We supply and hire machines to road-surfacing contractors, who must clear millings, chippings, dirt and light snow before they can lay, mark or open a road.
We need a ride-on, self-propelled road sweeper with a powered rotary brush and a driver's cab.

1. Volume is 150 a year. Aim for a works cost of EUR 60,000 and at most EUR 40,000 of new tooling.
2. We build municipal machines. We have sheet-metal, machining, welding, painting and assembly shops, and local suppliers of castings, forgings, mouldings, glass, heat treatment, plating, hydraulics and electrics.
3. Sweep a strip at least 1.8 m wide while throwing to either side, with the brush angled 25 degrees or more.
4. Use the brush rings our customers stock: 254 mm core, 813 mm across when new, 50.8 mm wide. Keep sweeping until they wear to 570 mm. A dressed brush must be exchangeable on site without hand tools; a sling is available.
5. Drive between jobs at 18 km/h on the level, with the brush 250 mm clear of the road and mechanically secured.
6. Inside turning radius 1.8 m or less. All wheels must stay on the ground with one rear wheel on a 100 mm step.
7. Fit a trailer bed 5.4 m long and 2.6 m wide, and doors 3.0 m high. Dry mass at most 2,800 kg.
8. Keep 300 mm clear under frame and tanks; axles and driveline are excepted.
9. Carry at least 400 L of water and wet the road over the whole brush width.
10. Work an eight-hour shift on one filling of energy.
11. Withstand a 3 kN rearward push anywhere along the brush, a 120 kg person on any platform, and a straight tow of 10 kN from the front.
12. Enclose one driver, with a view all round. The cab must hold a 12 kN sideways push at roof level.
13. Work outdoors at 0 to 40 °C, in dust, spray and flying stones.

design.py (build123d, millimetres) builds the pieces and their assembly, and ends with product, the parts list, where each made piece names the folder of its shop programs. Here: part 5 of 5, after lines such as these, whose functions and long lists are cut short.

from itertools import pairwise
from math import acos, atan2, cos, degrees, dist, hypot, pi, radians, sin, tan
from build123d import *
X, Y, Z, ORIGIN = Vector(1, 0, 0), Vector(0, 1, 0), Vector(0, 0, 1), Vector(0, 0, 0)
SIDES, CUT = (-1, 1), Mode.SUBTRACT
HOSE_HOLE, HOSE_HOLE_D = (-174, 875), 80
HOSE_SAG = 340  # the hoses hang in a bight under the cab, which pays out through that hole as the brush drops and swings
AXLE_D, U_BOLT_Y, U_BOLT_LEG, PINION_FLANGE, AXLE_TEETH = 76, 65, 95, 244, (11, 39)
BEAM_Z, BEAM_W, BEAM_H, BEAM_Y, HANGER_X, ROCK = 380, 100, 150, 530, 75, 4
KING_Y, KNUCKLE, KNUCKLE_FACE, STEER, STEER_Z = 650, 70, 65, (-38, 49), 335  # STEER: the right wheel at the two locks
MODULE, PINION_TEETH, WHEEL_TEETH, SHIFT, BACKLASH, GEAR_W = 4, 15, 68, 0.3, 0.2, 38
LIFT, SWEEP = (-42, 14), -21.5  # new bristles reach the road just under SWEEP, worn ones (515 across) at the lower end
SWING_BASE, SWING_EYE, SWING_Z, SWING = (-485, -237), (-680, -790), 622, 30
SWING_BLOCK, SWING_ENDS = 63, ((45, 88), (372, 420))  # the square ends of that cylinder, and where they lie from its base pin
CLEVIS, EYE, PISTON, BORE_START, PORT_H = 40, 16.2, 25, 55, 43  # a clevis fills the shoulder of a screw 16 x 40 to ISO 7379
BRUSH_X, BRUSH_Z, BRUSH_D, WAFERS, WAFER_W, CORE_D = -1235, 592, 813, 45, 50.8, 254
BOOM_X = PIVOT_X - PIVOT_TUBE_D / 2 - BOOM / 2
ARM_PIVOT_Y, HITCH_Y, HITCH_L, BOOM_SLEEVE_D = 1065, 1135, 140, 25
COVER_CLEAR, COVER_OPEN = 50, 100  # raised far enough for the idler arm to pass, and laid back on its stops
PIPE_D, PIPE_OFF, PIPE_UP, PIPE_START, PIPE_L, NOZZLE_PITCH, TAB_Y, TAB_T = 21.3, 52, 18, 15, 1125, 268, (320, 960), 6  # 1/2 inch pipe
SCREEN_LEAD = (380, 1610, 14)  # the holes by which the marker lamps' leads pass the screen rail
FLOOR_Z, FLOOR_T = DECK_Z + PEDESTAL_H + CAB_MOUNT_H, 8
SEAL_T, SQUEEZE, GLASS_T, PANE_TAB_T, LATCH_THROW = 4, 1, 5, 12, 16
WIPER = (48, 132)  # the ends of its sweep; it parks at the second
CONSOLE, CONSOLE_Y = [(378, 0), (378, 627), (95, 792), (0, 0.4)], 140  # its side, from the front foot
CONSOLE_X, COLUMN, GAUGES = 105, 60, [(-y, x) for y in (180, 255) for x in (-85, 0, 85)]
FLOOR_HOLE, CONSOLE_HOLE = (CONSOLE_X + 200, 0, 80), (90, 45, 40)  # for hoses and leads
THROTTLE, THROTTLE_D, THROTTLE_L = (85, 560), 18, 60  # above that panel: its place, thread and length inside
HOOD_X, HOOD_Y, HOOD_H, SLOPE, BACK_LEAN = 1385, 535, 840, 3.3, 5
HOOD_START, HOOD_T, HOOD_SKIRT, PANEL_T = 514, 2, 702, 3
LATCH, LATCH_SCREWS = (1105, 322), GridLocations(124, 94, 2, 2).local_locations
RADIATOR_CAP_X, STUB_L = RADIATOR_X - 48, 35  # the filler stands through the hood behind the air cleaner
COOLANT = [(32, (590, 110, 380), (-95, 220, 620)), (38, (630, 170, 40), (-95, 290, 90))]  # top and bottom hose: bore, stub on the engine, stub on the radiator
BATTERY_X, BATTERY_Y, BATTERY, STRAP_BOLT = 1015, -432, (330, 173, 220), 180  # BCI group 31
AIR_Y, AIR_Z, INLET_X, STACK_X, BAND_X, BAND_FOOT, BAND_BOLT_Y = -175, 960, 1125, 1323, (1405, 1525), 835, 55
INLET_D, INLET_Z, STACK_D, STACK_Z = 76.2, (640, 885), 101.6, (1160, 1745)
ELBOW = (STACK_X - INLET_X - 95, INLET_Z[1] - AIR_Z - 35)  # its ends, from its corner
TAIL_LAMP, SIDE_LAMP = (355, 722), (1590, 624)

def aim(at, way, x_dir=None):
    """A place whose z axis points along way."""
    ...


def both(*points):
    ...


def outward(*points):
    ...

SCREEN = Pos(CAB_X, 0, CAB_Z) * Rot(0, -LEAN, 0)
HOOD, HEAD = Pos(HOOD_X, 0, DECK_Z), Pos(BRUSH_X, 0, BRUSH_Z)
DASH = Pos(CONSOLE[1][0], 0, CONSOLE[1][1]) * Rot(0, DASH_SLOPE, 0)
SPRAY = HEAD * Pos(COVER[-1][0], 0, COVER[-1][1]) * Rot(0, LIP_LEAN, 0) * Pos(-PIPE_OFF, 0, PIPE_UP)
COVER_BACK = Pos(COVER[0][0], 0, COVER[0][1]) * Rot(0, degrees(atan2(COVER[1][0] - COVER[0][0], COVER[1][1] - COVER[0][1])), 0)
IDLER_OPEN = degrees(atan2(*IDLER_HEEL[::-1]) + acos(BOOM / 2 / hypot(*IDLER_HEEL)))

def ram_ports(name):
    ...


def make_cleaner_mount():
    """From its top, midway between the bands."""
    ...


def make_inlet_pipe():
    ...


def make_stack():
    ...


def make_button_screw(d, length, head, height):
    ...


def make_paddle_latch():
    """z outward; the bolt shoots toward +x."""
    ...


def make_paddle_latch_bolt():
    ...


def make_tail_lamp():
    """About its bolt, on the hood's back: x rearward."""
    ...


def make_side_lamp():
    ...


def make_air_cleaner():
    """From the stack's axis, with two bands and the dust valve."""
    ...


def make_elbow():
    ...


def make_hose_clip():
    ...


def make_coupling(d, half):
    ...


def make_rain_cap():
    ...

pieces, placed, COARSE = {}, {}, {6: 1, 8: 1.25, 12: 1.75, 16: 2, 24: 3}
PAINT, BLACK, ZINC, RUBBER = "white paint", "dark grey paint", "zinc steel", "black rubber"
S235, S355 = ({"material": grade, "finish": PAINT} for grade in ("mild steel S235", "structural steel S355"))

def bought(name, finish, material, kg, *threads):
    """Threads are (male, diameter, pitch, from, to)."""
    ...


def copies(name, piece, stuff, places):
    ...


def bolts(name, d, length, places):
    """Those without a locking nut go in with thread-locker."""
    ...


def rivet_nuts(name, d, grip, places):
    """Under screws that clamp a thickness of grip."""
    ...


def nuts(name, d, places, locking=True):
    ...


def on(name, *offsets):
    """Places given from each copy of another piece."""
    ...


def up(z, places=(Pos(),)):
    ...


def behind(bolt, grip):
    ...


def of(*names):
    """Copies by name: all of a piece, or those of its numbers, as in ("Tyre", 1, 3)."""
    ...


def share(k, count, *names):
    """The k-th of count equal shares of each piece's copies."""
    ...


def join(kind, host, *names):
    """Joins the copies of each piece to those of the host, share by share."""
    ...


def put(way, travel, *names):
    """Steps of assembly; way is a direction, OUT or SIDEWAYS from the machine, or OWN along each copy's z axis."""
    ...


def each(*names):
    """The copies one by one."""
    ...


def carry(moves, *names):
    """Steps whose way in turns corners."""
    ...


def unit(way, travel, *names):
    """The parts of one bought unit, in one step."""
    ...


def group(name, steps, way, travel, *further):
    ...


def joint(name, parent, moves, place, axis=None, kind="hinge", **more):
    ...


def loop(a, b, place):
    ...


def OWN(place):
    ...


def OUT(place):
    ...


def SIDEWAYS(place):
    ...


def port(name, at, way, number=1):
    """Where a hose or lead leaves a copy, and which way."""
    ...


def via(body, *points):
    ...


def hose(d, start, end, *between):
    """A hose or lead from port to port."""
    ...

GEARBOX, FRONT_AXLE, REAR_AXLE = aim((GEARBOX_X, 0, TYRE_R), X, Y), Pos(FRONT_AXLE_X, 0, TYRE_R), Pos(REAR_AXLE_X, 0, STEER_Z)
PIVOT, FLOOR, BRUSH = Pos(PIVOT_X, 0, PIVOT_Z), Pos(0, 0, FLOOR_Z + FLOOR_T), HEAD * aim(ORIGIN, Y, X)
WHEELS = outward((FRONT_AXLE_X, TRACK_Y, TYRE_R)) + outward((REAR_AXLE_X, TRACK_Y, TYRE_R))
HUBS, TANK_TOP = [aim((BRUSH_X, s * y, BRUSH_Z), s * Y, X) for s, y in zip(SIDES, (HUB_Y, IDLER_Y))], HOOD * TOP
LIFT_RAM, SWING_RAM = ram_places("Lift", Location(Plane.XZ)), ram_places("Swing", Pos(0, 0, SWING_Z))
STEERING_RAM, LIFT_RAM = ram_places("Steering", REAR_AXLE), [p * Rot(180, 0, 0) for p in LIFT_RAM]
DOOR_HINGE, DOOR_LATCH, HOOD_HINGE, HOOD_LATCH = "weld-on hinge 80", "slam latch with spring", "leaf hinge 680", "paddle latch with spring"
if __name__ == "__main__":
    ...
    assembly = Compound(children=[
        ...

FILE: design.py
        *copies("Hood latch", make_paddle_latch(), bought(HOOD_LATCH, ZINC, "steel", 0.4), [HOOD * p for p in outward((LATCH[0], HOOD_Y + HOOD_T, LATCH[1]))]),  # Hood latch
        *copies("Hood latch bolt", make_paddle_latch_bolt(), bought(HOOD_LATCH, ZINC, "steel", 0.15), on("Hood latch")),  # Hood latch bolt
        *copies("Hood latch screw", make_button_screw(4.2, 9.5, 8, 3.1), {"bought": "TAPPING 4.2x9.5"}, on("Hood latch", *up(2, LATCH_SCREWS))),  # Hood latch screw
        *copies("Tail lamp", make_tail_lamp(), bought("stop, turn and tail lamp 12 V 21 W", "light grey plastic", "PC", 0.4), on("Grille", *both((HOOD_T, *TAIL_LAMP)))),  # Tail lamp
        *bolts("Lamp bolt", 8, 16, on("Tail lamp", aim(X * 4, X))),  # Lamp bolt
        *nuts("Lamp nut", 8, behind("Lamp bolt", 4 + HOOD_T)),  # Lamp nut
        *copies("Side lamp", make_side_lamp(), bought("work lamp 12 V 21 W", "light grey plastic", "PC", 0.3, (True, 10, 1.5, ORIGIN, -Z * 16)), [HOOD * aim((SIDE_LAMP[0], -HOOD_Y, SIDE_LAMP[1]), -Y, X)]),  # Side lamp
        *nuts("Side lamp nut", 10, behind("Side lamp", PANEL_T)),  # Side lamp nut
        *copies("Cleaner mount", make_cleaner_mount(), S235, [HOOD * Pos(sum(BAND_X) / 2, AIR_Y, BAND_FOOT)]),  # Cleaner mount
        *copies("Air cleaner", make_air_cleaner(), bought("air cleaner 8 inch with bands", PAINT, "steel", 5), [HOOD * Pos(STACK_X, AIR_Y, AIR_Z)]),  # Air cleaner
        *bolts("Band bolt", 8, 20, [HOOD * Pos(x, AIR_Y + s * BAND_BOLT_Y, BAND_FOOT + 4) for x in BAND_X for s in SIDES]),  # Band bolt
        *rivet_nuts("Band nut", 8, 4, on("Band bolt")),  # Band nut
        *copies("Inlet pipe", make_inlet_pipe(), S235, [HOOD * Pos(INLET_X, AIR_Y, INLET_Z[0])]),  # Inlet pipe
        *copies("Inlet coupling", make_coupling(INLET_D, 30), bought("band clamp 3 inch", ZINC, "steel", 0.2), on("Inlet pipe")),  # Inlet coupling
        *copies("Elbow", make_elbow(), bought("rubber elbow 3 inch", "grey plastic", "rubber EPDM", 0.4), [HOOD * Pos(INLET_X, AIR_Y, AIR_Z)]),  # Elbow
        *copies("Hose clip", make_hose_clip(), bought("hose clip 90", ZINC, "steel", 0.04), on("Elbow", Pos(0, 0, ELBOW[1] + 8), aim(X * (ELBOW[0] - 8), -X))),  # Hose clip
        *copies("Stack coupling", make_coupling(STACK_D, 48), bought("band clamp 4 inch", ZINC, "steel", 0.3), [HOOD * Pos(STACK_X, AIR_Y, STACK_Z[0])]),  # Stack coupling
        *copies("Stack", make_stack(), S235, on("Stack coupling")),  # Stack
        *copies("Rain cap", make_rain_cap(), bought("precleaner 4 inch with band clip", PAINT, "steel", 0.8), [HOOD * Pos(STACK_X, AIR_Y, STACK_Z[1])]),  # Rain cap
    ])

    DOOR_FRAME = ("Door rear stile", "Door bottom rail", "Door mid rail", "Door top rail", "Door front stile", "Door handle")
    HANDS, KNUCKLE_ARMS, TUBS, PANELS = list(enumerate(("left", "right"))), ["Steering arm", "Ram arm"], ["Tank tub", "Oil tub"], ["Left panel", "Right panel"]
    bodies = {
        "chassis": of("Rail"),
        "motor shaft": of("Travel motor shaft", "Pinion"),
        "drive shaft": of("Output shaft", "Yoke key", "Drive shaft", "Flange bolt", "Axle pinion"),
        "front wheels": of("Axle shafts") + share(0, 2, "Rim", "Tyre", "Wheel nut"),
        "beam": of("Axle beam", "Axle sleeve", "King lug", "Ram bracket", "King sleeve", "Kingpin", "Kingpin nut", ("Grease nipple", 3)),
        **{f"{hand} knuckle": share(k, 2, "Knuckle", "King bush", "Stub axle", "Rod end ball", "Tie spacer", "Tie bolt", "Tie nut", "Hub washer", "Hub nut")
           + of(KNUCKLE_ARMS[k], ("Spring pin", k + 1), ("Grease nipple", k + 1)) for k, hand in HANDS},
        **{f"{hand} wheel": share(k, 2, "Wheel hub", "Hub cap") + share(2 + k, 4, "Rim", "Tyre", "Wheel nut") for k, hand in HANDS},
        "tie rod": of("Tie rod", "Rod end", "Jam nut"),
        "lift barrel": of("Lift barrel"),
        **{name.lower(): of(name) + share(k, 5, "Clevis bolt", "Clevis washer", "Clevis nut") for k, name in enumerate(("Lift rod", "Swing barrel", "Swing rod", "Steering barrel", "Steering rod"))},
        **{f"arm {k + 1}": share(k, 4, "Lift arm", "Arm boss") + of(("Grease nipple", 2 * k + 5, 2 * k + 6)) for k in range(4)},
        "lift plate": of("Lift plate", "Pivot lug", "Lift lug", "Swing ear", ("Lift pin", 3, 4), "Main pin", "Pin keeper", "Keeper bolt", ("Pin washer", 3, 4, 7, 8), ("Pin bolt", 3, 4, 7, 8)),
        "brush frame": of("Boom", "Boom sleeve", "Pivot tube", "Pivot bush", "Pivot gusset", "Swing lug", "Bracket foot", "Hose bracket", "Bracket bolt", ("Arm cheek", 1, 2), "Motor arm",
                          "Motor can", "Motor ring", "Brush motor", "Brush motor bolt", "Hinge post", "Hinge barrel", ("Cover rest", 1), ("Grease nipple", 4)),
        "idler arm": of("Idler arm", ("Arm cheek", 3, 4), ("Cover rest", 2), "Arm bolt", "Arm nut", "Flange bearing", "Bearing bolt", "Bearing nut"),
        "idler": of("Idler disc", "Idler cone", "Idler boss", "Idler shaft", "Key", "Flange bearing ring", "Set screw", ("Pin washer", 10), ("Pin bolt", 10)),
        "hitch pin": of("Hitch pin"),
        "cover": of("Brush cover", "Cover handle", "Cover rib", "Cover beam", "Cover leaf", "Leaf knuckle", "Cover bolt", "Cover nut", "Spray tab", "Spray pipe", "Spray tee", "Pipe cap", "Nozzle", "Pipe U bolt", "Pipe nut"),
        **{f"{hand} rest pin": share(k, 2, "Rest pin") for k, hand in HANDS},
        "brush": of("Brush core", "Drive bar", "Core key", "Core collar", "Collar screw", "Wafer", "Hub drum", "Hub flange", "Hub web", "Drive boss", "Brush motor shaft", ("Pin washer", 9), ("Pin bolt", 9)),
        "door": of(*DOOR_FRAME, "Door hinge leaf", "Door latch", "Door latch screw", "Door latch nut", "Door nut", "Release seal", "Door glass", "Door seal", *[(f"Window {n}", *range(1, 9)) for n in ("spacer", "washer", "screw")]),
        **{f"{hand} hatch": share(k, 2, "Hood door", "Hood hinge leaf", "Hood latch", "Hood latch screw") for k, hand in HANDS},
        "door bolt": of("Door latch bolt"),
        **{f"{hand} hatch bolt": share(k, 2, "Hood latch bolt") for k, hand in HANDS},
        "steering wheel": of("Steering wheel"),
        "wiper": of("Wiper shaft", "Wiper arm"),
    }

    # Welds are MIG fillets, stitched on thin sheet; the tank's seams are continuous; the core's keys are welded across their ends, and sleeves are dressed flush
    DECKS = ["Left deck", "Right deck"]
    joins = [
        *join("weld", "Rail", "Front plate", "Bumper", "Cross member", "Hanger post", "Axle stop", "Axle hanger"), *join("weld", ("Rail", 2), ("Axle hanger", 1)), *join("weld", ("Rail", 1), ("Axle hanger", 2)),
        *join("weld", "Rail", "Hanger web"), *join("weld", "Hanger web", ("Axle hanger", 1), ("Axle hanger", 2)),
        *join("weld", DECKS, "Rail", "Apron", "Pedestal", "Bumper"), *join("weld", "Front plate", "Lift tower", "Pivot mount", "Keyhole plate", "Apron"), *join("weld", "Bumper", "Rear eye"),
        *join("weld", "Rail", "Front strut"), *join("weld", "Front plate", "Front strut", "Front beam"), *join("weld", "Front strut", ("Front beam", 1)), *join("weld", "Rail", ("Front beam", 2)),
        *join("weld", DECKS, "Tank stop", "Engine pad"), *join("weld", "Cross member", "Cross sleeve"), *join("weld", ("Tank bearer", 1), ("Bearer sleeve", 1, 3)), *join("weld", ("Tank bearer", 2), ("Bearer sleeve", 2, 4)),
        *join("weld", ("Hanger post", 1, 4), "Axle pad"), *join("weld", ("Hanger post", 2, 3, 5, 6), "Bearer foot"), *join("weld", "Left deck", "Battery frame"), *join("glue", "Left deck", "Front tread", "Rear tread"),
        *[j for bearer in (1, 2) for j in join("rests", ("Tank bearer", bearer), "Water tank") + join("weld", ("Tank bearer", bearer), "Tank runner")],
        *join("rests", "Tank runner", "Water tank"), *join("glue", DECKS, "Tank pad"), *join("weld", "Water tank", "Tank neck"), *join("press", "Water tank", "Tank outlet"),
        *join("press", "Stub axle", "Spring pin"), *join("weld", "Tower pin", "Pin flag"),
        *join("weld", "Axle beam", "Axle sleeve", "King lug", "Ram bracket"), *join("weld", "Knuckle", "Stub axle"), *join("weld", KNUCKLE_ARMS, "Knuckle"), *join("press", "Knuckle", "King bush"), *join("press", "Wheel hub", "Hub cap"),
        *join("weld", "Lift arm", "Arm boss"), *join("weld", "Lift plate", "Pivot lug", "Lift lug", "Swing ear", ("Lift pin", 3, 4)), *join("weld", "Main pin", "Pin keeper"),
        *join("weld", "Boom", "Boom sleeve", "Pivot gusset", "Swing lug", "Bracket foot", "Hinge post", "Motor arm", ("Arm cheek", 1, 2)), *join("weld", "Bracket foot", "Hose bracket"),
        *join("weld", "Pivot tube", "Pivot gusset"), *join("press", "Pivot tube", "Pivot bush"),
        *join("weld", ["Motor arm", "Idler arm"], "Arm cheek"), *join("weld", "Motor can", "Motor arm", ("Arm cheek", 1, 2), "Motor ring"), *join("weld", "Hinge post", "Hinge barrel"), *join("weld", ("Arm cheek", 2, 4), "Cover rest"),
        *join("weld", "Brush core", "Drive bar", "Core key"), *join("weld", "Hub drum", "Hub flange", "Hub web"), *join("weld", "Drive boss", "Hub web"), *join("weld", "Idler disc", "Idler cone", "Idler boss"),
        *join("weld", "Brush cover", "Cover rib", "Cover beam", "Cover leaf", "Spray tab", "Cover handle"), *join("weld", "Cover leaf", "Leaf knuckle"), *join("weld", "Cover beam", "Cover rib"), *join("clamp", "Spray pipe", "Nozzle"),
        *join("weld", "Sill", "Cab floor", "Front post", "Door post", "Rear post", "Cab side panel"), *join("weld", "Head rail", "Front post", "Door post", "Rear post"),
        *join("weld", "Waist rail", "Door post", "Rear post", "Cab side panel"), *join("weld", "Front post", "Scuttle rail", "Screen rail", "Screen tab", "Grab rail", "Mirror lug", "Roof"), *join("weld", "Mirror loop", "Mirror eye"),
        *join("weld", "Rear post", "Rear waist rail", "Rear head rail", "Roof"), *join("weld", ["Scuttle rail", "Cab floor"], "Cab front panel"), *join("weld", ["Rear waist rail", "Cab floor"], "Cab back panel"),
        *join("weld", ("Sill", 2), ("Pane tab", 1, 2)), *join("weld", ("Door post", 2), ("Pane tab", 3, 4, 5)), *join("weld", ("Front post", 2), ("Pane tab", 6, 7, 8)),
        *join("weld", "Roof", "Roof clip", "Head rail", "Screen rail", "Rear head rail"), *join("weld", ("Front post", 1), "Door striker"),
        *join("weld", "Cab side panel", "Vent"), *join("glue", "Cab side panel", "Vent filter"), *join("weld", ("Door post", 1), "Door hinge pin"), *join("glue", [("Door post", 1), ("Front post", 1), ("Sill", 1), ("Head rail", 1)], "Door strip"),
        *join("glue", "Door mid rail", "Release seal"), *join("weld", "Door mid rail", "Door handle"),
        *join("weld", "Door rear stile", *DOOR_FRAME[1:4], "Door hinge leaf"), *join("weld", "Door front stile", *DOOR_FRAME[1:4]),
        *join("weld", "Console side", "Console front", "Console back"), *join("weld", "Cab floor", "Console front", "Console side"),
        *join("press", "Wiper shaft", "Wiper arm"),
        *join("weld", "Tank shell", "Tank divider"), *join("weld", TUBS, "Tank shell", "Tank divider", "Drain boss"), *join("weld", ["Tank shell", "Cleanout cover"], "Filler neck"),
        *join("weld", "Tank tub", "Fuel spigot"), *join("weld", "Oil tub", "Oil spigot", "Leak spigot"),
        *join("weld", "Hood top", "Cleaner mount"), *join("weld", "Hood door", "Hood hinge leaf"),
        *join("press", "Elbow", "Inlet pipe", "Air cleaner"), *join("clamp", "Elbow", "Hose clip"), *join("clamp", "Inlet coupling", "Engine", "Inlet pipe"),
        *join("clamp", "Stack coupling", "Air cleaner", "Stack"), *join("clamp", "Stack", "Rain cap"), *join("clamp", ("Lift pin", 1), ("Pivot cap", 1, 3)), *join("clamp", ("Lift pin", 2), ("Pivot cap", 2, 4)),
        *join("clamp", "Battery", "Main fuse"), *join("crimp", ["Cross member", "Bumper"], "Signal nut"),
        *join("crimp", PANELS, "Grille nut", "Panel nut"), *join("crimp", DECKS, "Deck nut"), *join("crimp", "Rail", "Rail nut"), *join("crimp", "Cross member", "Unit nut"), *join("crimp", "Radiator mount", "Radiator nut", ("Hood nut", 4, 5)),
        *join("crimp", "Tank shell", "Hinge nut", ("Hood nut", 1, 2, 3, 6, 7)), *join("crimp", "Cleaner mount", "Band nut"), *join("crimp", "Roof", "Roof nut"), *join("crimp", "Screen rail", "Wiper nut"),
        *join("crimp", "Console front", "Column nut"), *join("crimp", "Console back", "Switch panel nut"), *join("crimp", "Seat stand", "Seat nut"), *join("crimp", "Door mid rail", "Door latch nut"),
        *join("crimp", ["Door bottom rail"] * 2 + ["Door rear stile"] * 3 + ["Door front stile"] * 3, "Door nut"),
        *join("crimp", ["Scuttle rail", "Screen rail"] * 2 + ["Rear waist rail", "Rear head rail"] * 2 + [(rail, k) for k in (1, 1, 2, 2) for rail in ("Waist rail", "Head rail")], "Window nut"),
    ]

    # Oil shut in by the valves holds each cylinder
    # The door swings back to the side window and the hatches to the water caps, without check straps
    ARM_ENDS, UNPINNED = placed["Arm boss"], {f"{hand} rest pin": 30 for _, hand in HANDS}
    joints = [
        joint("travel", "chassis", "motor shaft", placed["Pinion"][0]),
        joint("drive shaft", "chassis", "drive shaft", GEARBOX),
        joint("front wheels", "chassis", "front wheels", FRONT_AXLE, -Y),
        joint("rock", "chassis", "beam", placed["Axle sleeve"][0], range=[-ROCK, ROCK], holds_by="load"),
        joint("steer", "beam", "right knuckle", placed["Knuckle"][1], range=STEER, holds_by=of("Steering barrel", "Steering rod")),
        joint("left kingpin", "beam", "left knuckle", placed["Knuckle"][0]),
        joint("tie rod", "right knuckle", "tie rod", placed["Rod end"][1]),
        *[joint(f"{hand} wheel", f"{hand} knuckle", f"{hand} wheel", WHEELS[2 + k], -Y) for k, hand in HANDS],
        joint("lift", "chassis", "arm 1", ARM_ENDS[0], Y, range=LIFT, holds_by=of("Lift barrel", "Lift rod")),
        *[joint(f"arm {k + 1}", "chassis", f"arm {k + 1}", ARM_ENDS[2 * k], Y) for k in (1, 2, 3)],
        joint("level", "arm 1", "lift plate", ARM_ENDS[1], Y),
        joint("swing", "lift plate", "brush frame", PIVOT, range=[-SWING, SWING], holds_by=of("Swing barrel", "Swing rod")),
        joint("brush", "brush frame", "brush", BRUSH),
        *[joint(f"{hand} rest pin", ("brush frame", "idler arm")[k], f"{hand} rest pin", placed["Rest pin"][k], kind="slide", range=[0, 30], loose=True) for k, hand in HANDS],

        joint("cover", "brush frame", "cover", placed["Hinge barrel"][1], range=[0, COVER_OPEN], after=UNPINNED, holds_by=of(("Rest pin", 1), ("Cover rib", 1))),
        joint("hitch pin", "brush frame", "hitch pin", placed["Hitch pin"][0], kind="slide", range=[0, HITCH_L + 10], comes_out=True),
        joint("idler arm", "brush frame", "idler arm", placed["Arm bolt"][0], -Z, range=[0, IDLER_OPEN], after={**UNPINNED, "cover": COVER_CLEAR, "hitch pin": HITCH_L + 10}, holds_by=of("Hitch pin", ("Arm cheek", 4))),
        joint("idler", "idler arm", "idler", HUBS[1]),
        joint("wiper", "chassis", "wiper", placed["Wiper motor"][0], range=[WIPER[0] - WIPER[1], 0], holds_by=of("Wiper motor", "Wiper shaft")),
        *[j for name, base, ram in (("lift", "chassis", LIFT_RAM), ("swing", "lift plate", SWING_RAM), ("steering", "beam", STEERING_RAM)) for j in (
            joint(f"{name} barrel", base, f"{name} barrel", ram[0]),
            joint(f"{name} stroke", f"{name} barrel", f"{name} rod", ram[0], Plane(ram[0]).x_dir, "slide"))],
        joint("steering wheel", "chassis", "steering wheel", placed["Steering unit"][0]),

        joint("door", "chassis", "door", placed["Door hinge pin"][0], Z, range=[0, 180], after={"door latch": LATCH_THROW}, holds_by=of("Door latch bolt", "Door striker")),
        joint("door latch", "door", "door bolt", placed["Door latch"][0], Plane(placed["Door latch"][0]).x_dir, "slide", range=[0, LATCH_THROW]),
        *[j for k, hand in HANDS for j in (
            joint(f"{hand} hatch", "chassis", f"{hand} hatch", placed["Hood hinge pin"][k], range=[0, 146], after={f"{hand} hatch latch": LATCH_THROW}, holds_by=of(("Hood latch bolt", k + 1), f"{hand.title()} panel")),
            joint(f"{hand} hatch latch", f"{hand} hatch", f"{hand} hatch bolt", placed["Hood latch"][k], -X, "slide", range=[0, LATCH_THROW]))],
    ]

    def by_hand(*names, free=45):
        """Into the console through the opening in its back."""
        inside = (placed["Switch panel"][0] * Pos(0, 0, -80)).position
        return [step for name in names for k, p in enumerate(placed[name], 1) for step in carry([OWN(p) * free, inside - p.position - OWN(p) * free, X * 280, *OUT_AT_BACK], (name, k))]

    OUT_AT_BACK = [Z * 620, X * 1000]
    order = [
        # Chassis
        *put(Z, 200, "Rail", "Cross member", "Axle hanger"), *put(Z, 350, "Hanger web"), *put(-X, 90, "Cross sleeve", "Front plate"), *put(X, 100, "Bumper"),
        *put(X, 100, *each("Front beam")), *put(-Z, 50, "Front strut", "Hanger post", "Axle stop", "Axle pad", "Bearer foot", "Rear eye"),
        *put(Z, 30, "Rail nut"), *put(Z, 400, *DECKS), *put(-Z, 80, "Tank stop"), *put(-X, 150, "Apron"), *put(Z, 50, "Pedestal", "Battery frame", "Engine pad"),
        *put(-X, 100, "Lift tower", "Pivot mount", "Keyhole plate"), *put(OWN, 30, "Deck nut", "Unit nut", "Signal nut", "Front grommet"),
        # Running gear and water tanks
        *unit(-Z, 400, "Axle housing", "Axle shafts", "Axle pinion"), *put(-Z, 150, "Axle U bolt"), *put(Z, 40, "Axle nut"),
        *group("gearbox", [
            *unit(X, 10, "Gearbox", "Output shaft", "Pinion"), *unit(-X, 100, "Travel motor", "Travel motor shaft"), *put(OWN, 40, "Travel motor bolt"),
            *put(Z, 15, "Yoke key"), *put(-X, 120, "Drive shaft")], X, 20, -Z * 600),
        *put(OWN, 110, "Gearbox bolt"), *put(OWN, 22, *each("Flange bolt")),
        *group("steering axle", [
            *put(Z, 10, "Axle beam"), *put(X, 160, "Axle sleeve", "Ram bracket"), *put(OUT, 200, "King lug"),
            *[step for k, hand in HANDS for step in group(f"{hand} knuckle", [
                *put(Z, 10, ("Knuckle", k + 1)), *put(OUT, 50, ("Stub axle", k + 1)), *put(-SIDES[k] * Y, 100, KNUCKLE_ARMS[k]),
                *put(OWN, 45, ("King bush", 2 * k + 1, 2 * k + 2)), *put(Z, 160, ("King sleeve", k + 1))], SIDES[k] * Y, 150)],
            *put(OWN, 230, "Kingpin"), *put(OWN, 40, "Kingpin nut"), *put(OWN, 15, ("Grease nipple", 1, 2, 3)),
            *put(OUT, 160, "Wheel hub", "Hub washer", "Hub nut"), *put(OWN, 50, "Spring pin"), *put(OUT, 50, "Hub cap"),
            *put(Z, 20, "Tie spacer"), *group("tie rod", [*put(Z, 10, "Tie rod"), *put(OUT, 20, "Jam nut"), *[step for k in (1, 2) for step in unit(SIDES[k - 1] * Y, 60, ("Rod end", k), ("Rod end ball", k))]], -X, 150),
            *put(OWN, 75, "Tie bolt"), *put(OWN, 30, "Tie nut")], -Z, 400),
        *put(X, 190, "Axle pin"), *put(OWN, 40, ("Pin washer", 11, 12), ("Pin bolt", 11, 12)),
        *unit(X, 100, "Steering barrel", "Steering rod"), *put(OWN, 80, ("Clevis bolt", 4, 5)), *put(OWN, 30, ("Clevis washer", 4, 5), ("Clevis nut", 4, 5)),
        *put(-Z, 500, "Tank pad"), *[step for k in (1, 2) for step in group(f"water tank {k}", [*put(Z, 10, ("Water tank", k)), *put(Z, 20, ("Tank neck", k))], -Z, 500)],
        *group("cradle", [*put(Z, 10, ("Tank bearer", 1)), *put(OUT, 20, "Tank runner"), *put(-Z, 60, ("Tank bearer", 2), "Bearer sleeve")], -Z, 60),
        *[step for k, s in enumerate(SIDES) for step in carry([Z * 100, -s * Y * 150, Z * 600], ("Bearer bolt", 2 * k + 1, 2 * k + 2))],
        *put(OWN, 30, "Bearer nut", "Tank outlet"),
        *put(Z, 50, "Water cap", "Front tread", "Rear tread"),
        *[step for k, wheel in enumerate(WHEELS, 1) for step in unit(OUT(wheel), 300, ("Rim", k), ("Tyre", k))], *put(OWN, 40, "Wheel nut"),
        *put(OWN, 100, "Horn", "Reversing alarm"), *put(OWN, 25, "Signal bolt"),
        # Engine bay
        *put(Z, 200, "Valve block", "Water pump"), *put(OWN, 30, "Unit bolt"), *put(Z, 50, "Isolator"), *put(Z, 600, "Engine"), *put(OWN, 50, "Engine bolt"),
        *put(OWN, 50, "Pumps", "Pump bolt"), *put(Z, 250, "Battery", "Battery bar", "Battery bolt", "Main fuse", "Inlet coupling"),
        *group("cooling", [*put(Z, 10, "Radiator"), *[step for k in (1, 2) for step in group(f"radiator mount {k}", [
            *put(Z, 10, ("Radiator mount", k)), *put(OWN, 25, ("Radiator nut", 2 * k - 1, 2 * k), ("Hood nut", 3 + k))], X, 150)], *put(OWN, 25, *each("Radiator bolt"))], Z, 800), *[step for k, s in enumerate(SIDES) for step in carry([Z * 50, s * Y * 700], ("Mount bolt", 2 * k + 1, 2 * k + 2))],
        *group("tank", [*put(Z, 10, "Tank shell"), *put(-X, 600, "Tank divider", *TUBS),
                        *put(OWN, 55, ("Filler neck", 1), "Fuel spigot", "Oil spigot", "Leak spigot", "Drain boss", "Hinge nut", ("Hood nut", 1, 2, 3, 6, 7)),
                        *group("cleanout", [*put(Z, 10, "Cleanout cover"), *put(OWN, 20, ("Filler neck", 2))], Z, 50),
                        *put(OWN, 400, "Sender"), *put(OWN, 25, "Cleanout bolt", "Sender bolt", "Drain seal", "Drain plug", "Filler cap")], Z, 900),
        *put(OWN, 30, ("Foot bolt", 1, 2, 5, 6)),
        *[step for k, hand in HANDS for step in group(f"{hand} hatch", [
            *put(OUT, 10, ("Hood door", k + 1)), *unit(-X, 60, ("Hood hinge pin", k + 1), ("Hood hinge leaf", k + 1)),
            {"put": share(k, 2, "Hood latch", "Hood latch bolt"), "path": [-X * 21, SIDES[k] * Y * 50]},
            *put(OWN, 15, ("Hood latch screw", *range(4 * k + 1, 4 * k + 5)))], SIDES[k] * Y, 100)], *put(OWN, 20, "Hinge screw"),
        *put(X, 600, *PANELS), *put(OWN, 25, "Grille nut", "Panel nut", "Side lamp", "Side lamp nut"),
        *put(OWN, 30, ("Foot bolt", 3, 4, 7, 8)), *put(X, 50, "Grille"), *put(OWN, 25, "Grille bolt"),
        *group("hood", [*put(Z, 10, "Hood top"), *put(Z, 50, "Cleaner mount", "Band nut"), *put(X, 80, "Tail lamp"), *put(OWN, 25, "Lamp bolt", "Lamp nut")], Z, 300),
        *put(OWN, 25, "Hood bolt", "Panel bolt"), *put(Z, 300, "Inlet pipe"),
        *group("elbow", [*put(Z, 10, "Elbow"), *put(-Z, 40, ("Hose clip", 1)), *put(X, 40, ("Hose clip", 2))], Z, 60),
        *put(X, 60, "Air cleaner"), *put(OWN, 22, "Band bolt"), *put(Z, 100, "Stack coupling", "Stack", "Rain cap"),
        # Cab: welded, fitted out through its window openings, then glazed
        *[step for k in range(1, 5) for step in unit(Z, 30, ("Cab mount", k), ("Cab mount tube", k))],
        *group("cab", [
            *put(Z, 20, "Cab floor"), *put(SIDEWAYS, 60, "Sill", "Front post", "Rear post", "Door post", "Waist rail", "Head rail", "Cab side panel", "Vent", "Pane tab"),
            *put(X, 60, "Door striker", "Scuttle rail", "Screen rail", "Screen tab", "Cab front panel", "Rear waist rail", "Rear head rail", "Cab back panel"),
            *group("console", [*put(Z, 10, "Console front"), *put(OUT, 20, "Console side"), *put(X, 20, "Console back")], Z, 100),
            *put(Z, 200, "Roof"), *put(OWN, 20, "Roof nut"), *put(Z, 100, "Roof clip"), *put(-X, 50, "Grab rail", "Mirror lug"),
            *group("door", [*put(SIDEWAYS, 60, *DOOR_FRAME[:-1]), *put(-SIDEWAYS(placed["Door glass"][0]), 80, "Door handle"), *[step for k in (1, 2) for step in unit(X, 30, ("Door hinge pin", k), ("Door hinge leaf", k))]], SIDEWAYS(placed["Door glass"][0]), 150),
            *put(OWN, 20, "Door nut", "Window nut", *each("Door latch nut"), "Release seal"), *put(-SIDEWAYS(placed["Door glass"][0]), 40, "Door strip"),
            *unit(OWN(placed["Door latch"][0]), 100, "Door latch", "Door latch bolt"), *put(OWN, 25, *each("Door latch screw"), "Clip bolt", "Marker lamp"), *put(OWN, 700, *each("Cab bolt")),
            *[step for k, s in enumerate(SIDES, 1) for step in carry([s * Y * 100, Z * 900, X * 1400], ("Console grommet", k))],
            *put(OWN, 50, "Gauge"), *by_hand("Gauge nut", "Grommet"), *carry([OWN(DASH) * 30, Z * 300, X * 1300], "Column nut"),
            *carry([X * 200, *OUT_AT_BACK], "Throttle"), *by_hand("Throttle nut", free=THROTTLE_L + 5),
            *carry([X * 200, *OUT_AT_BACK], "Switch panel nut", "Switch panel", "Switch panel bolt"),
            *[step for k, s in enumerate(SIDES, 1) for step in carry([-s * Y * 100, Z * 750, X * 700], ("Vent filter", k))], *carry([Z * 750, X * 700], "Parking lever"),
            *carry([Z * 100, Y * 500], "Brake pedal"), *carry([Z * 25, -Y * 90, Z * 800, X * 1300], ("Control bolt", 3, 4, 5, 6)),
            *carry([Z * 750, X * 900], "Seat stand", "Stand bolt", "Seat nut"), *carry([Z * 465, X * 900], "Seat"),
            *[step for k, s in enumerate(SIDES) for step in carry([Z * 30, s * Y * 190, Z * 750, X * 900], ("Seat bolt", k + 1, k + 3))],
            *group("control console", [*put(Z, 10, "Joystick"), *put(Z, 200, "Control console"), *put(OWN, 20, "Armrest screw")], Z, 100, -X * 470, Y * 500),
            *carry([Z * 120, -Y * 70, -X * 400, Y * 500], ("Control bolt", 1, 2)),
            *unit(OWN(placed["Steering unit"][0]), 170, "Steering unit", "Steering wheel"),
            *[step for k, s in enumerate(SIDES) for step in carry([OWN(DASH) * 25, s * Y * 200, Z * 300, X * 1300], ("Column bolt", k + 1))],
            *[{"put": of(*names), "path": [Plane(SCREEN).x_dir * 90, -Z * 200, X * 1600]} for names in (["Wiper nut"], ["Wiper motor", "Wiper shaft"], ["Wiper bolt"])],
            *carry([Plane(SCREEN).x_dir * 90, -Z * 325, X * 1700], "Lead grommet"), *put(OWN, 35, "Wiper seal", "Window spacer"),
            *unit(-Plane(SCREEN).x_dir, 30, "Windscreen", "Windscreen seal"), *unit(X, 50, "Rear window", "Rear window seal"),
            *unit(-Y, 50, "Door glass", "Door seal"), *unit(Y, 50, "Right window", "Right window seal"),
            *[step for k in (1, 2) for step in unit(SIDES[k - 1] * Y, 50, ("Side window", k), ("Side window seal", k))],
            *put(OWN, 30, "Window washer", "Window screw", "Wiper arm"),
            *[step for k, s in enumerate(SIDES) for step in group(f"mirror loop {k + 1}", [
                *put(Z, 10, ("Mirror loop", k + 1)), *put(OWN, 20, ("Mirror eye", 2 * k + 1, 2 * k + 2))], Plane(placed["Mirror loop"][k]).x_dir, 60)],
            *put(OWN, 30, "Loop bolt"), *put(lambda p: -Plane(p).x_dir, 150, "Mirror"), *put(OWN, 32, "Mirror bolt")], Z, 1200),
        *[step for k, s in enumerate(SIDES) for name in ("Rebound rubber", "Snubbing washer", "Cab nut")
          for step in carry([-Z * 47, -s * Y * 140, X * 60, -Z * 900], (name, 2 * k + 1, 2 * k + 2))],
        # Lift linkage and brush head
        *put(-X, 100, ("Lift pin", 1, 2), "Pivot cap", "Cap bolt"), *unit(-X, 150, "Lift barrel", "Lift rod"),
        *group("tower pin", [*put(Y, 10, "Tower pin"), *put(-Y, 20, "Pin flag")], -Y, 200), *put(OWN, 25, "Flag screw"),
        *group("lift plate", [*put(X, 10, "Lift plate"), *put(-X, 50, "Pivot lug"), *put(X, 50, "Lift lug", "Swing ear", ("Lift pin", 3, 4)),
                              *unit(-Y, 100, "Swing barrel", "Swing rod"), *put(OWN, 80, ("Clevis bolt", 2)), *put(OWN, 30, ("Clevis washer", 2), ("Clevis nut", 2))], -X, 100),
        *put(OWN, 80, ("Clevis bolt", 1)), *put(OWN, 30, ("Clevis washer", 1), ("Clevis nut", 1)),
        *[step for k in range(4) for step in group(f"arm {k + 1}", [*put(OUT, 10, ("Lift arm", k + 1)), *put(OUT, 40, ("Arm boss", 2 * k + 1, 2 * k + 2))], SIDES[k // 2] * Y, 80)],
        *put(OWN, 40, ("Pin washer", *range(1, 9)), ("Pin bolt", *range(1, 9))), *put(OWN, 15, ("Grease nipple", *range(5, 13))),
        *put(-X, 40, "Tow eye"), *put(OWN, 30, "Tow bolt"),
        *group("brush head", [
            *put(Z, 10, "Boom"), *put(Z, 110, "Boom sleeve"), *put(X, 50, "Pivot tube", "Swing lug"), *put(-Z, 150, ("Pivot gusset", 1)), *put(Z, 150, ("Pivot gusset", 2), "Bracket foot", "Hose bracket", "Hinge post", "Hinge barrel"),
            *put(-Y, 250, "Motor arm", ("Arm cheek", 1, 2)), *put(-X, 100, "Motor can"), *put(Y, 50, "Motor ring"), *put(Z, 50, ("Cover rest", 1)), *put(OWN, 60, "Pivot bush", "Bracket bolt", ("Grease nipple", 4)),
            *unit(-Y, 320, "Brush motor", "Brush motor shaft"), *put(OWN, 40, "Brush motor bolt"),
            *group("drive hub", [*put(Y, 10, "Hub drum"), *put(-Y, 20, "Hub flange"), *put(Y, 60, "Hub web", "Drive boss")], Y, 200),
            *put(OWN, 40, ("Pin washer", 9), ("Pin bolt", 9)),
            *group("brush", [*put(Y, 10, "Brush core"), *put(X, 20, ("Drive bar", 2)), *put(-X, 20, ("Drive bar", 1)), *put(OUT, 170, "Core key", ("Core collar", 1)), *put(OWN, 20, ("Collar screw", 1, 2, 3, 4)),
                             *[step for k in range(WAFERS) for step in put(Y, (WAFERS - k) * WAFER_W + 30, ("Wafer", k + 1))],
                             *put(Y, 30, ("Core collar", 2)), *put(OWN, 20, ("Collar screw", 5, 6, 7, 8))], Y, 200),
            *group("idler arm", [
                *put(Y, 10, "Idler arm"), *put(Y, 250, ("Arm cheek", 3, 4)), *put(Z, 50, ("Cover rest", 2)),
                *[step for k, s in enumerate(SIDES, 1) for step in unit(-s * Y, 70, ("Flange bearing", k), ("Flange bearing ring", k))], *put(OWN, 70, "Bearing bolt"), *put(OWN, 25, "Bearing nut"),
                *group("idler hub", [*put(Y, 10, "Idler disc"), *put(-Y, 60, "Idler cone", "Idler boss"),
                                     *group("idler shaft", [*put(Y, 10, "Idler shaft"), *put(X, 20, "Key")], Y, 200), *put(OWN, 40, ("Pin washer", 10), ("Pin bolt", 10))], -Y, 150),
                *put(OWN, 25, "Set screw")], Y, 250),
            *put(OWN, 150, "Arm bolt", "Hitch pin"), *put(OWN, 30, "Arm nut"),
            *group("cover", [
                *put(Z, 10, "Brush cover"), *put(-Z, 100, "Cover beam"), *put(OUT, 20, "Cover rib"), *put(X, 50, "Cover leaf", "Leaf knuckle"), *put(-X, 50, "Spray tab", "Cover handle"),
                *group("spray bar", [*put(Z, 10, "Spray tee"), *put(OUT, 30, "Spray pipe"),
                                     *[step for k in (1, 2, 3, 4) for step in put(OUT, PIPE_L + 30 - k * NOZZLE_PITCH, ("Nozzle", k, k + 4))], *put(OUT, 30, "Pipe cap")], OWN(SPRAY), 100),
                *put(OWN(SPRAY), 50, "Pipe U bolt"), *put(OWN, 20, "Pipe nut")], OWN(COVER_BACK), 500),
            *put(OWN, 120, "Cover bolt"), *put(OWN, 30, "Cover nut", "Rest pin")], -X, 300),
        *group("main pin", [*put(Z, 10, "Main pin"), *put(Z, 20, "Pin keeper")], Z, 340), *put(OWN, 30, "Keeper bolt"),
        *put(OWN, 80, ("Clevis bolt", 3)), *put(OWN, 30, ("Clevis washer", 3), ("Clevis nut", 3)),
    ]

    # The lift cylinder only pulls, in float too: the weight lowers the brush, and its upper port has a filter breather
    # Six hoses pass the front plate, as (y, z) from the middle of its hole
    def trunk(y, z):
        return via("chassis", *[(x, HOSE_HOLE[0] + y, HOSE_HOLE[1] + z - sag) for x, sag in ((500, HOSE_SAG), (150, 20), (60, 0), (-10, 0))])

    def valve(y, z, s=-1):
        return port("Valve block", (s * 40, y, z), s * X)

    def ram_port(name, k):
        return port(f"{name} barrel", (ram_ports(name)[k], PORT_H, 0), Y)

    def dash(y):
        return port("Steering unit", (0, y, -150), -Z)

    def out_of_console(s):
        return via("chassis", *[(CONSOLE_X + CONSOLE_HOLE[0], s * (CONSOLE_Y + y), FLOOR_Z + FLOOR_T + CONSOLE_HOLE[1]) for y in (-40, 0, 40)])

    def through_rail(s):
        y, w, _ = SCREEN_LEAD
        return [(SCREEN * Pos(u, s * (y + out), w + rise)).position for u, out, rise in ((130, 0, -70), (100, 0, -10), (65, 0, 0), (30, 0, 0), (0, 0, 0), (-15, 0, 0), (-40, 25, 0))]

    UNDER_DASH, UNDER_CAB = via("chassis", *[(FLOOR_HOLE[0] + x, 0, FLOOR_Z + z) for x, z in ((0, 60), (0, -30), (120, -80))]), via("chassis", (1300, -250, 850))
    PAST_VALVES = via("chassis", (850, -260, 840), (1050, -270, 835)) + UNDER_CAB
    FUSES, ENGINE_PLUG, MINUS = port("Switch panel", -Z * 60, -Z), port("Engine", (200, -170, 100), -Y), port("Battery", (110, 55, BATTERY[2] + 20), Z)
    cables = [
        hose(13, valve(50, 70), ram_port("Lift", 1), *trunk(26, 0), *via("lift barrel", (-200, -110, 850), (-350, -45, 895))),
        hose(13, valve(25, 70), port("Swing barrel", (sum(SWING_ENDS[0]) / 2 - 7, -7, -44), -X - Y), *trunk(14, 22), *via("lift barrel", (-130, -100, 905), (-255, -5, 955), (-345, 58, 850)),
             *via("lift plate", (-440, 55, 660), (-450, -30, 590), (-505, -130, 595), (-530, -220, 582))),
        hose(13, valve(0, 70), port("Swing barrel", (sum(SWING_ENDS[1]) / 2 - 10, 0, -44), -X), *trunk(-14, 22),
             *via("lift plate", (-280, -130, 800), (-440, -85, 640), (-520, -100, 570), (-545, -200, 560), (-545, -300, 562))),
        *[hose(22, valve(s * 25, 30), port("Brush motor", (25, s * 14, 130), X + Z), *trunk(s * 14, -22), *via("lift plate", (-280, s * 14 - 140, 740), (-465, s * 14 - 130, 540), (-560, s * 14 - 140, 372)),
               *via("brush frame", (BOOM_X + s * 14, -350, 490), (BOOM_X + s * 14, -650, 505), (BOOM_X + s * 14, -1000, 500), (BOOM_X - 45, -1132, 490 + s * 14),
                    (BOOM_X - 125, -1152, 510 + s * 14), (BOOM_X - 190, -1152, 556 + s * 14), (BRUSH_X + 195, -1182, BRUSH_Z + s * 14), (BRUSH_X + 90, -1203, BRUSH_Z + s * 14))) for s in SIDES],
        hose(28, port("Water pump", (0, -70, 65), -Y), port("Spray tee", Z * 115, Z), *trunk(0, 0), *via("lift plate", (-270, -100, 740), (-440, 100, 490), (-500, 220, 375)),
             *via("brush frame", (-660, 410, 470), (-695, 380, 690), (-780, 120, 750)), *via("cover", (-810, 0, 860), (-1140, 0, 1095), (-1420, 0, 1130))),
        *[hose(20, port("Tank outlet", Z * 35, Z, k), port("Water pump", (0, 70, 65), Y), *via("chassis", (1300, 200, 600), (1080, 300, 790))) for k in (1, 2)],
        *[hose(25, port("Pumps", (0, s * 55, 150), s * Y), port("Travel motor", (s * 55, 0, -120), s * X), *via("chassis", (1750, s * 160, 760), (1100, s * 200, 560))) for s in SIDES],
        *[hose(18, port("Fuel spigot", Z * 45, Z, k), port("Engine", (120, -170, 60 * k), -Y), *via("chassis", (1950, -260, 1000 + 60 * k))) for k in (1, 2)],
        hose(46, port("Oil spigot", Z * 45, Z), port("Pumps", (0, 50, 350), Y)),
        hose(22, port("Pumps", (0, -50, 350), -Y), valve(30, 45, 1), *via("chassis", (1450, -130, 860))),
        hose(22, valve(-30, 45, 1), port("Radiator", (-95, -300, 80), -X), *UNDER_CAB, *via("chassis", (2050, -295, 790), (2700, -295, 790))),
        hose(46, port("Radiator", (-95, -190, 80), -X), port("Oil spigot", Z * 45, Z, 2), *via("chassis", (2720, -190, 800), (2050, -190, 770), (1900, 150, 800), (1780, 280, 950))),
        *[hose(13, valve(-50, 45 + s * 15), dash(s * 18), *UNDER_DASH[::-1]) for s in SIDES],
        *[hose(13, dash(s * 6), ram_port("Steering", k), *UNDER_DASH, *via("chassis", *[(x, s * 8 - 245, z) for x, z in ((800, 880), (1100, 880), (2050, 790), (2720, 780))], (2870, 120 * s + 140, 480))) for k, s in enumerate(SIDES)],
        hose(16, port("Travel motor", (0, -55, -150), -Y), port("Pumps", (-90, 0, 100), -X), *via("chassis", (860, -120, 440), (1100, -215, 500), (1750, -80, 740))),  # case drain, motor to pump
        hose(22, port("Pumps", (90, 0, 80), X), port("Leak spigot", Z * 45, Z), *via("chassis", (1850, 60, 1140))),  # and on to the tank
        *[hose(d + 8, port("Engine", Vector(engine) + Y * STUB_L, Y), port("Radiator", Vector(radiator) - X * STUB_L, -X)) for d, engine, radiator in COOLANT],
        hose(10, port("Joystick", (-35, 20, 60), -X), port("Pumps", (113, -50, 210), Z), *via("chassis", (600, 350, FLOOR_Z + 45), (230, 320, FLOOR_Z + 45)), *out_of_console(1)[::-1],
             *UNDER_DASH, *via("chassis", (1000, 0, 870), (1390, -50, 880), (1520, -50, 1060), (1640, -50, 1113))),  # push-pull cable to the swash plate
        hose(8, port("Throttle", -Z * THROTTLE_L, -Z), port("Engine", (330, -170, 200), -Y), *via("chassis", (300, 60, 1350)), *UNDER_DASH, *PAST_VALVES,
             *via("chassis", (1900, -280, 1010), (2230, -310, 1190))),  # push-pull cable to the governor
        hose(7, FUSES, port("Travel motor", (0, 55, -190), Y), *UNDER_DASH, *via("chassis", (750, 0, 720))),  # shifts the range
        hose(7, FUSES, port("Brake pedal", (-35, 15, 25), -X), *out_of_console(1)),  # stop-lamp switch
        hose(7, FUSES, port("Sender", Z * 14, Z), *UNDER_DASH, *PAST_VALVES[:2], *via("chassis", (1200, -250, 850), (1380, -72, 880), (1380, -72, 1100), (1380, -72, 1600), (1380, -72, 1660), (1420, -72, 1695))),
        hose(6, port("Brake pedal", (-35, 0, 40), -X), port("Axle housing", Z * 115, Z), *out_of_console(1)[::-1], *UNDER_DASH),  # brake pipe
        hose(8, port("Parking lever", (-35, 0, 40), -X), port("Axle housing", -X * 115, -X), *via("chassis", (600, -340, FLOOR_Z + 45), (230, -300, FLOOR_Z + 50)), *out_of_console(-1)[::-1],
             *UNDER_DASH[:2], *via("chassis", (230, 0, 500))),  # parking brake cable
        hose(14, port("Battery", (-110, 55, BATTERY[2] + 20), Z), ENGINE_PLUG), hose(14, MINUS, port("Engine", (560, -170, 100), -Y)),  # to the starter, and its return
        hose(10, MINUS, port("Mount bolt", Z * 5, Z, 2), *via("chassis", (2750, -390, 1000))),  # earths the frame
        hose(10, FUSES, port("Main fuse", (50, 0, 8), X), *UNDER_DASH, *PAST_VALVES, *via("chassis", (2000, -300, 950), (2300, -320, 1110), (2390, -340, 1090))),

        hose(14, FUSES, ENGINE_PLUG, *UNDER_DASH, *PAST_VALVES, *via("chassis", (2000, -280, 1000))),
        *[hose(7, FUSES, port("Gauge", -Z * 35, -Z, k + 1)) for k in range(len(GAUGES))],
        *[hose(7, FUSES, end, *UNDER_DASH) for end in (port("Valve block", (-17, 0, 115), -X), port("Water pump", (-45, 0, 65), -X), port("Horn", (0, -40, 50), -Y))],
        hose(7, ENGINE_PLUG, port("Reversing alarm", (-20, 0, 50), -X), *via("chassis", (2400, -280, 1000), (2530, -325, 830), (2750, -325, 790), (2900, -150, 600))),
        hose(7, FUSES, port("Joystick", (-35, 0, 30), -X), *out_of_console(1), *via("chassis", (230, 350, FLOOR_Z + 30), (600, 370, FLOOR_Z + 30))),
        *[hose(7, FUSES, end, *out_of_console(s), *via("chassis", (130, s * 350, FLOOR_Z + 45), (85, s * 410, FLOOR_Z + 120), (50, s * 390, 1300), (-25, s * 390, 2200), *top))
          for s, end, top in (*[(s, port("Marker lamp", -Z * 15, -Z, k), through_rail(s)) for k, s in enumerate(SIDES, 1)],
                              (1, port("Wiper motor", -Z * 70, -Z), [(10, 300, 2290)]))],
        hose(7, ENGINE_PLUG, port("Side lamp", -Z * 16, -Z), *via("chassis", (2750, -490, 1440), (2940, -497, 1440))),
        *[hose(7, ENGINE_PLUG, port("Lamp bolt", -Z * 16, -Z, k), *via("chassis", (2300, -250, 1490), (2750, s * 360, 1490))) for k, s in enumerate(SIDES, 1)],
    ]

    product = {
        "name": "Self-propelled road sweeper", "yearly": 150, "pieces": pieces, "bodies": bodies, "joins": joins, "joints": joints, "order": order, "cables": cables,
        "loops": [*[loop(f"arm {k + 1}", "lift plate", ARM_ENDS[2 * k + 1]) for k in (1, 2, 3)], loop("tie rod", "left knuckle", placed["Rod end"][0]),
                  loop("lift rod", "lift plate", LIFT_RAM[1]), loop("swing rod", "brush frame", SWING_RAM[1]), loop("steering rod", "right knuckle", STEERING_RAM[1])],
        "stops": [{"joint": name, "at": end, "between": of(f"{ram} rod", f"{ram} barrel")}
                  for name, ram, ends in (("lift", "Lift", LIFT), ("swing", "Swing", (-SWING, SWING)), ("steer", "Steering", STEER)) for end in ends]
        + [{"joint": "cover", "at": 0, "between": of(("Cover rib", 1), ("Arm cheek", 2))}, {"joint": "cover", "at": COVER_OPEN, "between": of(("Cover leaf", 1), ("Hinge post", 1))},
           {"joint": "idler arm", "at": IDLER_OPEN, "between": of("Idler arm", "Boom")}]
        + [{"joint": "rock", "at": s * ROCK, "between": of("Axle beam", ("Axle stop", k))} for k, s in enumerate(SIDES, 1)],
        "couples": [{"follows": "drive shaft", "drive": "travel", "ratio": -PINION_TEETH / WHEEL_TEETH, "between": of("Output shaft", "Pinion")},
                    {"follows": "front wheels", "drive": "drive shaft", "ratio": -AXLE_TEETH[0] / AXLE_TEETH[1], "between": of("Axle shafts", "Axle pinion")}],
        "rolls": {"along": -X, "wheels": [["front wheels", "Tyre-1", "Tyre-2"], ["left wheel", "Tyre-3"], ["right wheel", "Tyre-4"]], "driven_by": "front wheels"},
        "digs": of("Wafer"),
        "spec": {"size": [4830, 2590, None], "grams": 2500e3, "volts": 12,
                 "loads": [{"on": "Boom-1", "newtons": 3000, "way": X}, {"on": "Left deck-1", "newtons": 1200, "way": -Z}],
                 "flows": [{"of": "water", "bar": 3, "in": (SPRAY * Pos(0, 0, 90)).position, "out": (placed["Nozzle"][3] * Pos(55, 0, 0)).position, "bore": 2}]},
        "carries": [{"on": of("Seat"), "newtons": 1200}],
        "show": [{"move": {"lift": LIFT[1]}, "seconds": 0.8}, {"move": {"swing": SWING}, "seconds": 1}, {"move": {"lift": SWEEP}, "seconds": 1.2}, {"light": True, "seconds": 0.3},
                 {"move": {"brush": 2160, "idler": 2160, "travel": 5800}, "seconds": 3, "steady": True}, {"move": {"lift": 0, "swing": 0, "steer": 20, "steering wheel": 360}, "seconds": 1}],
    }
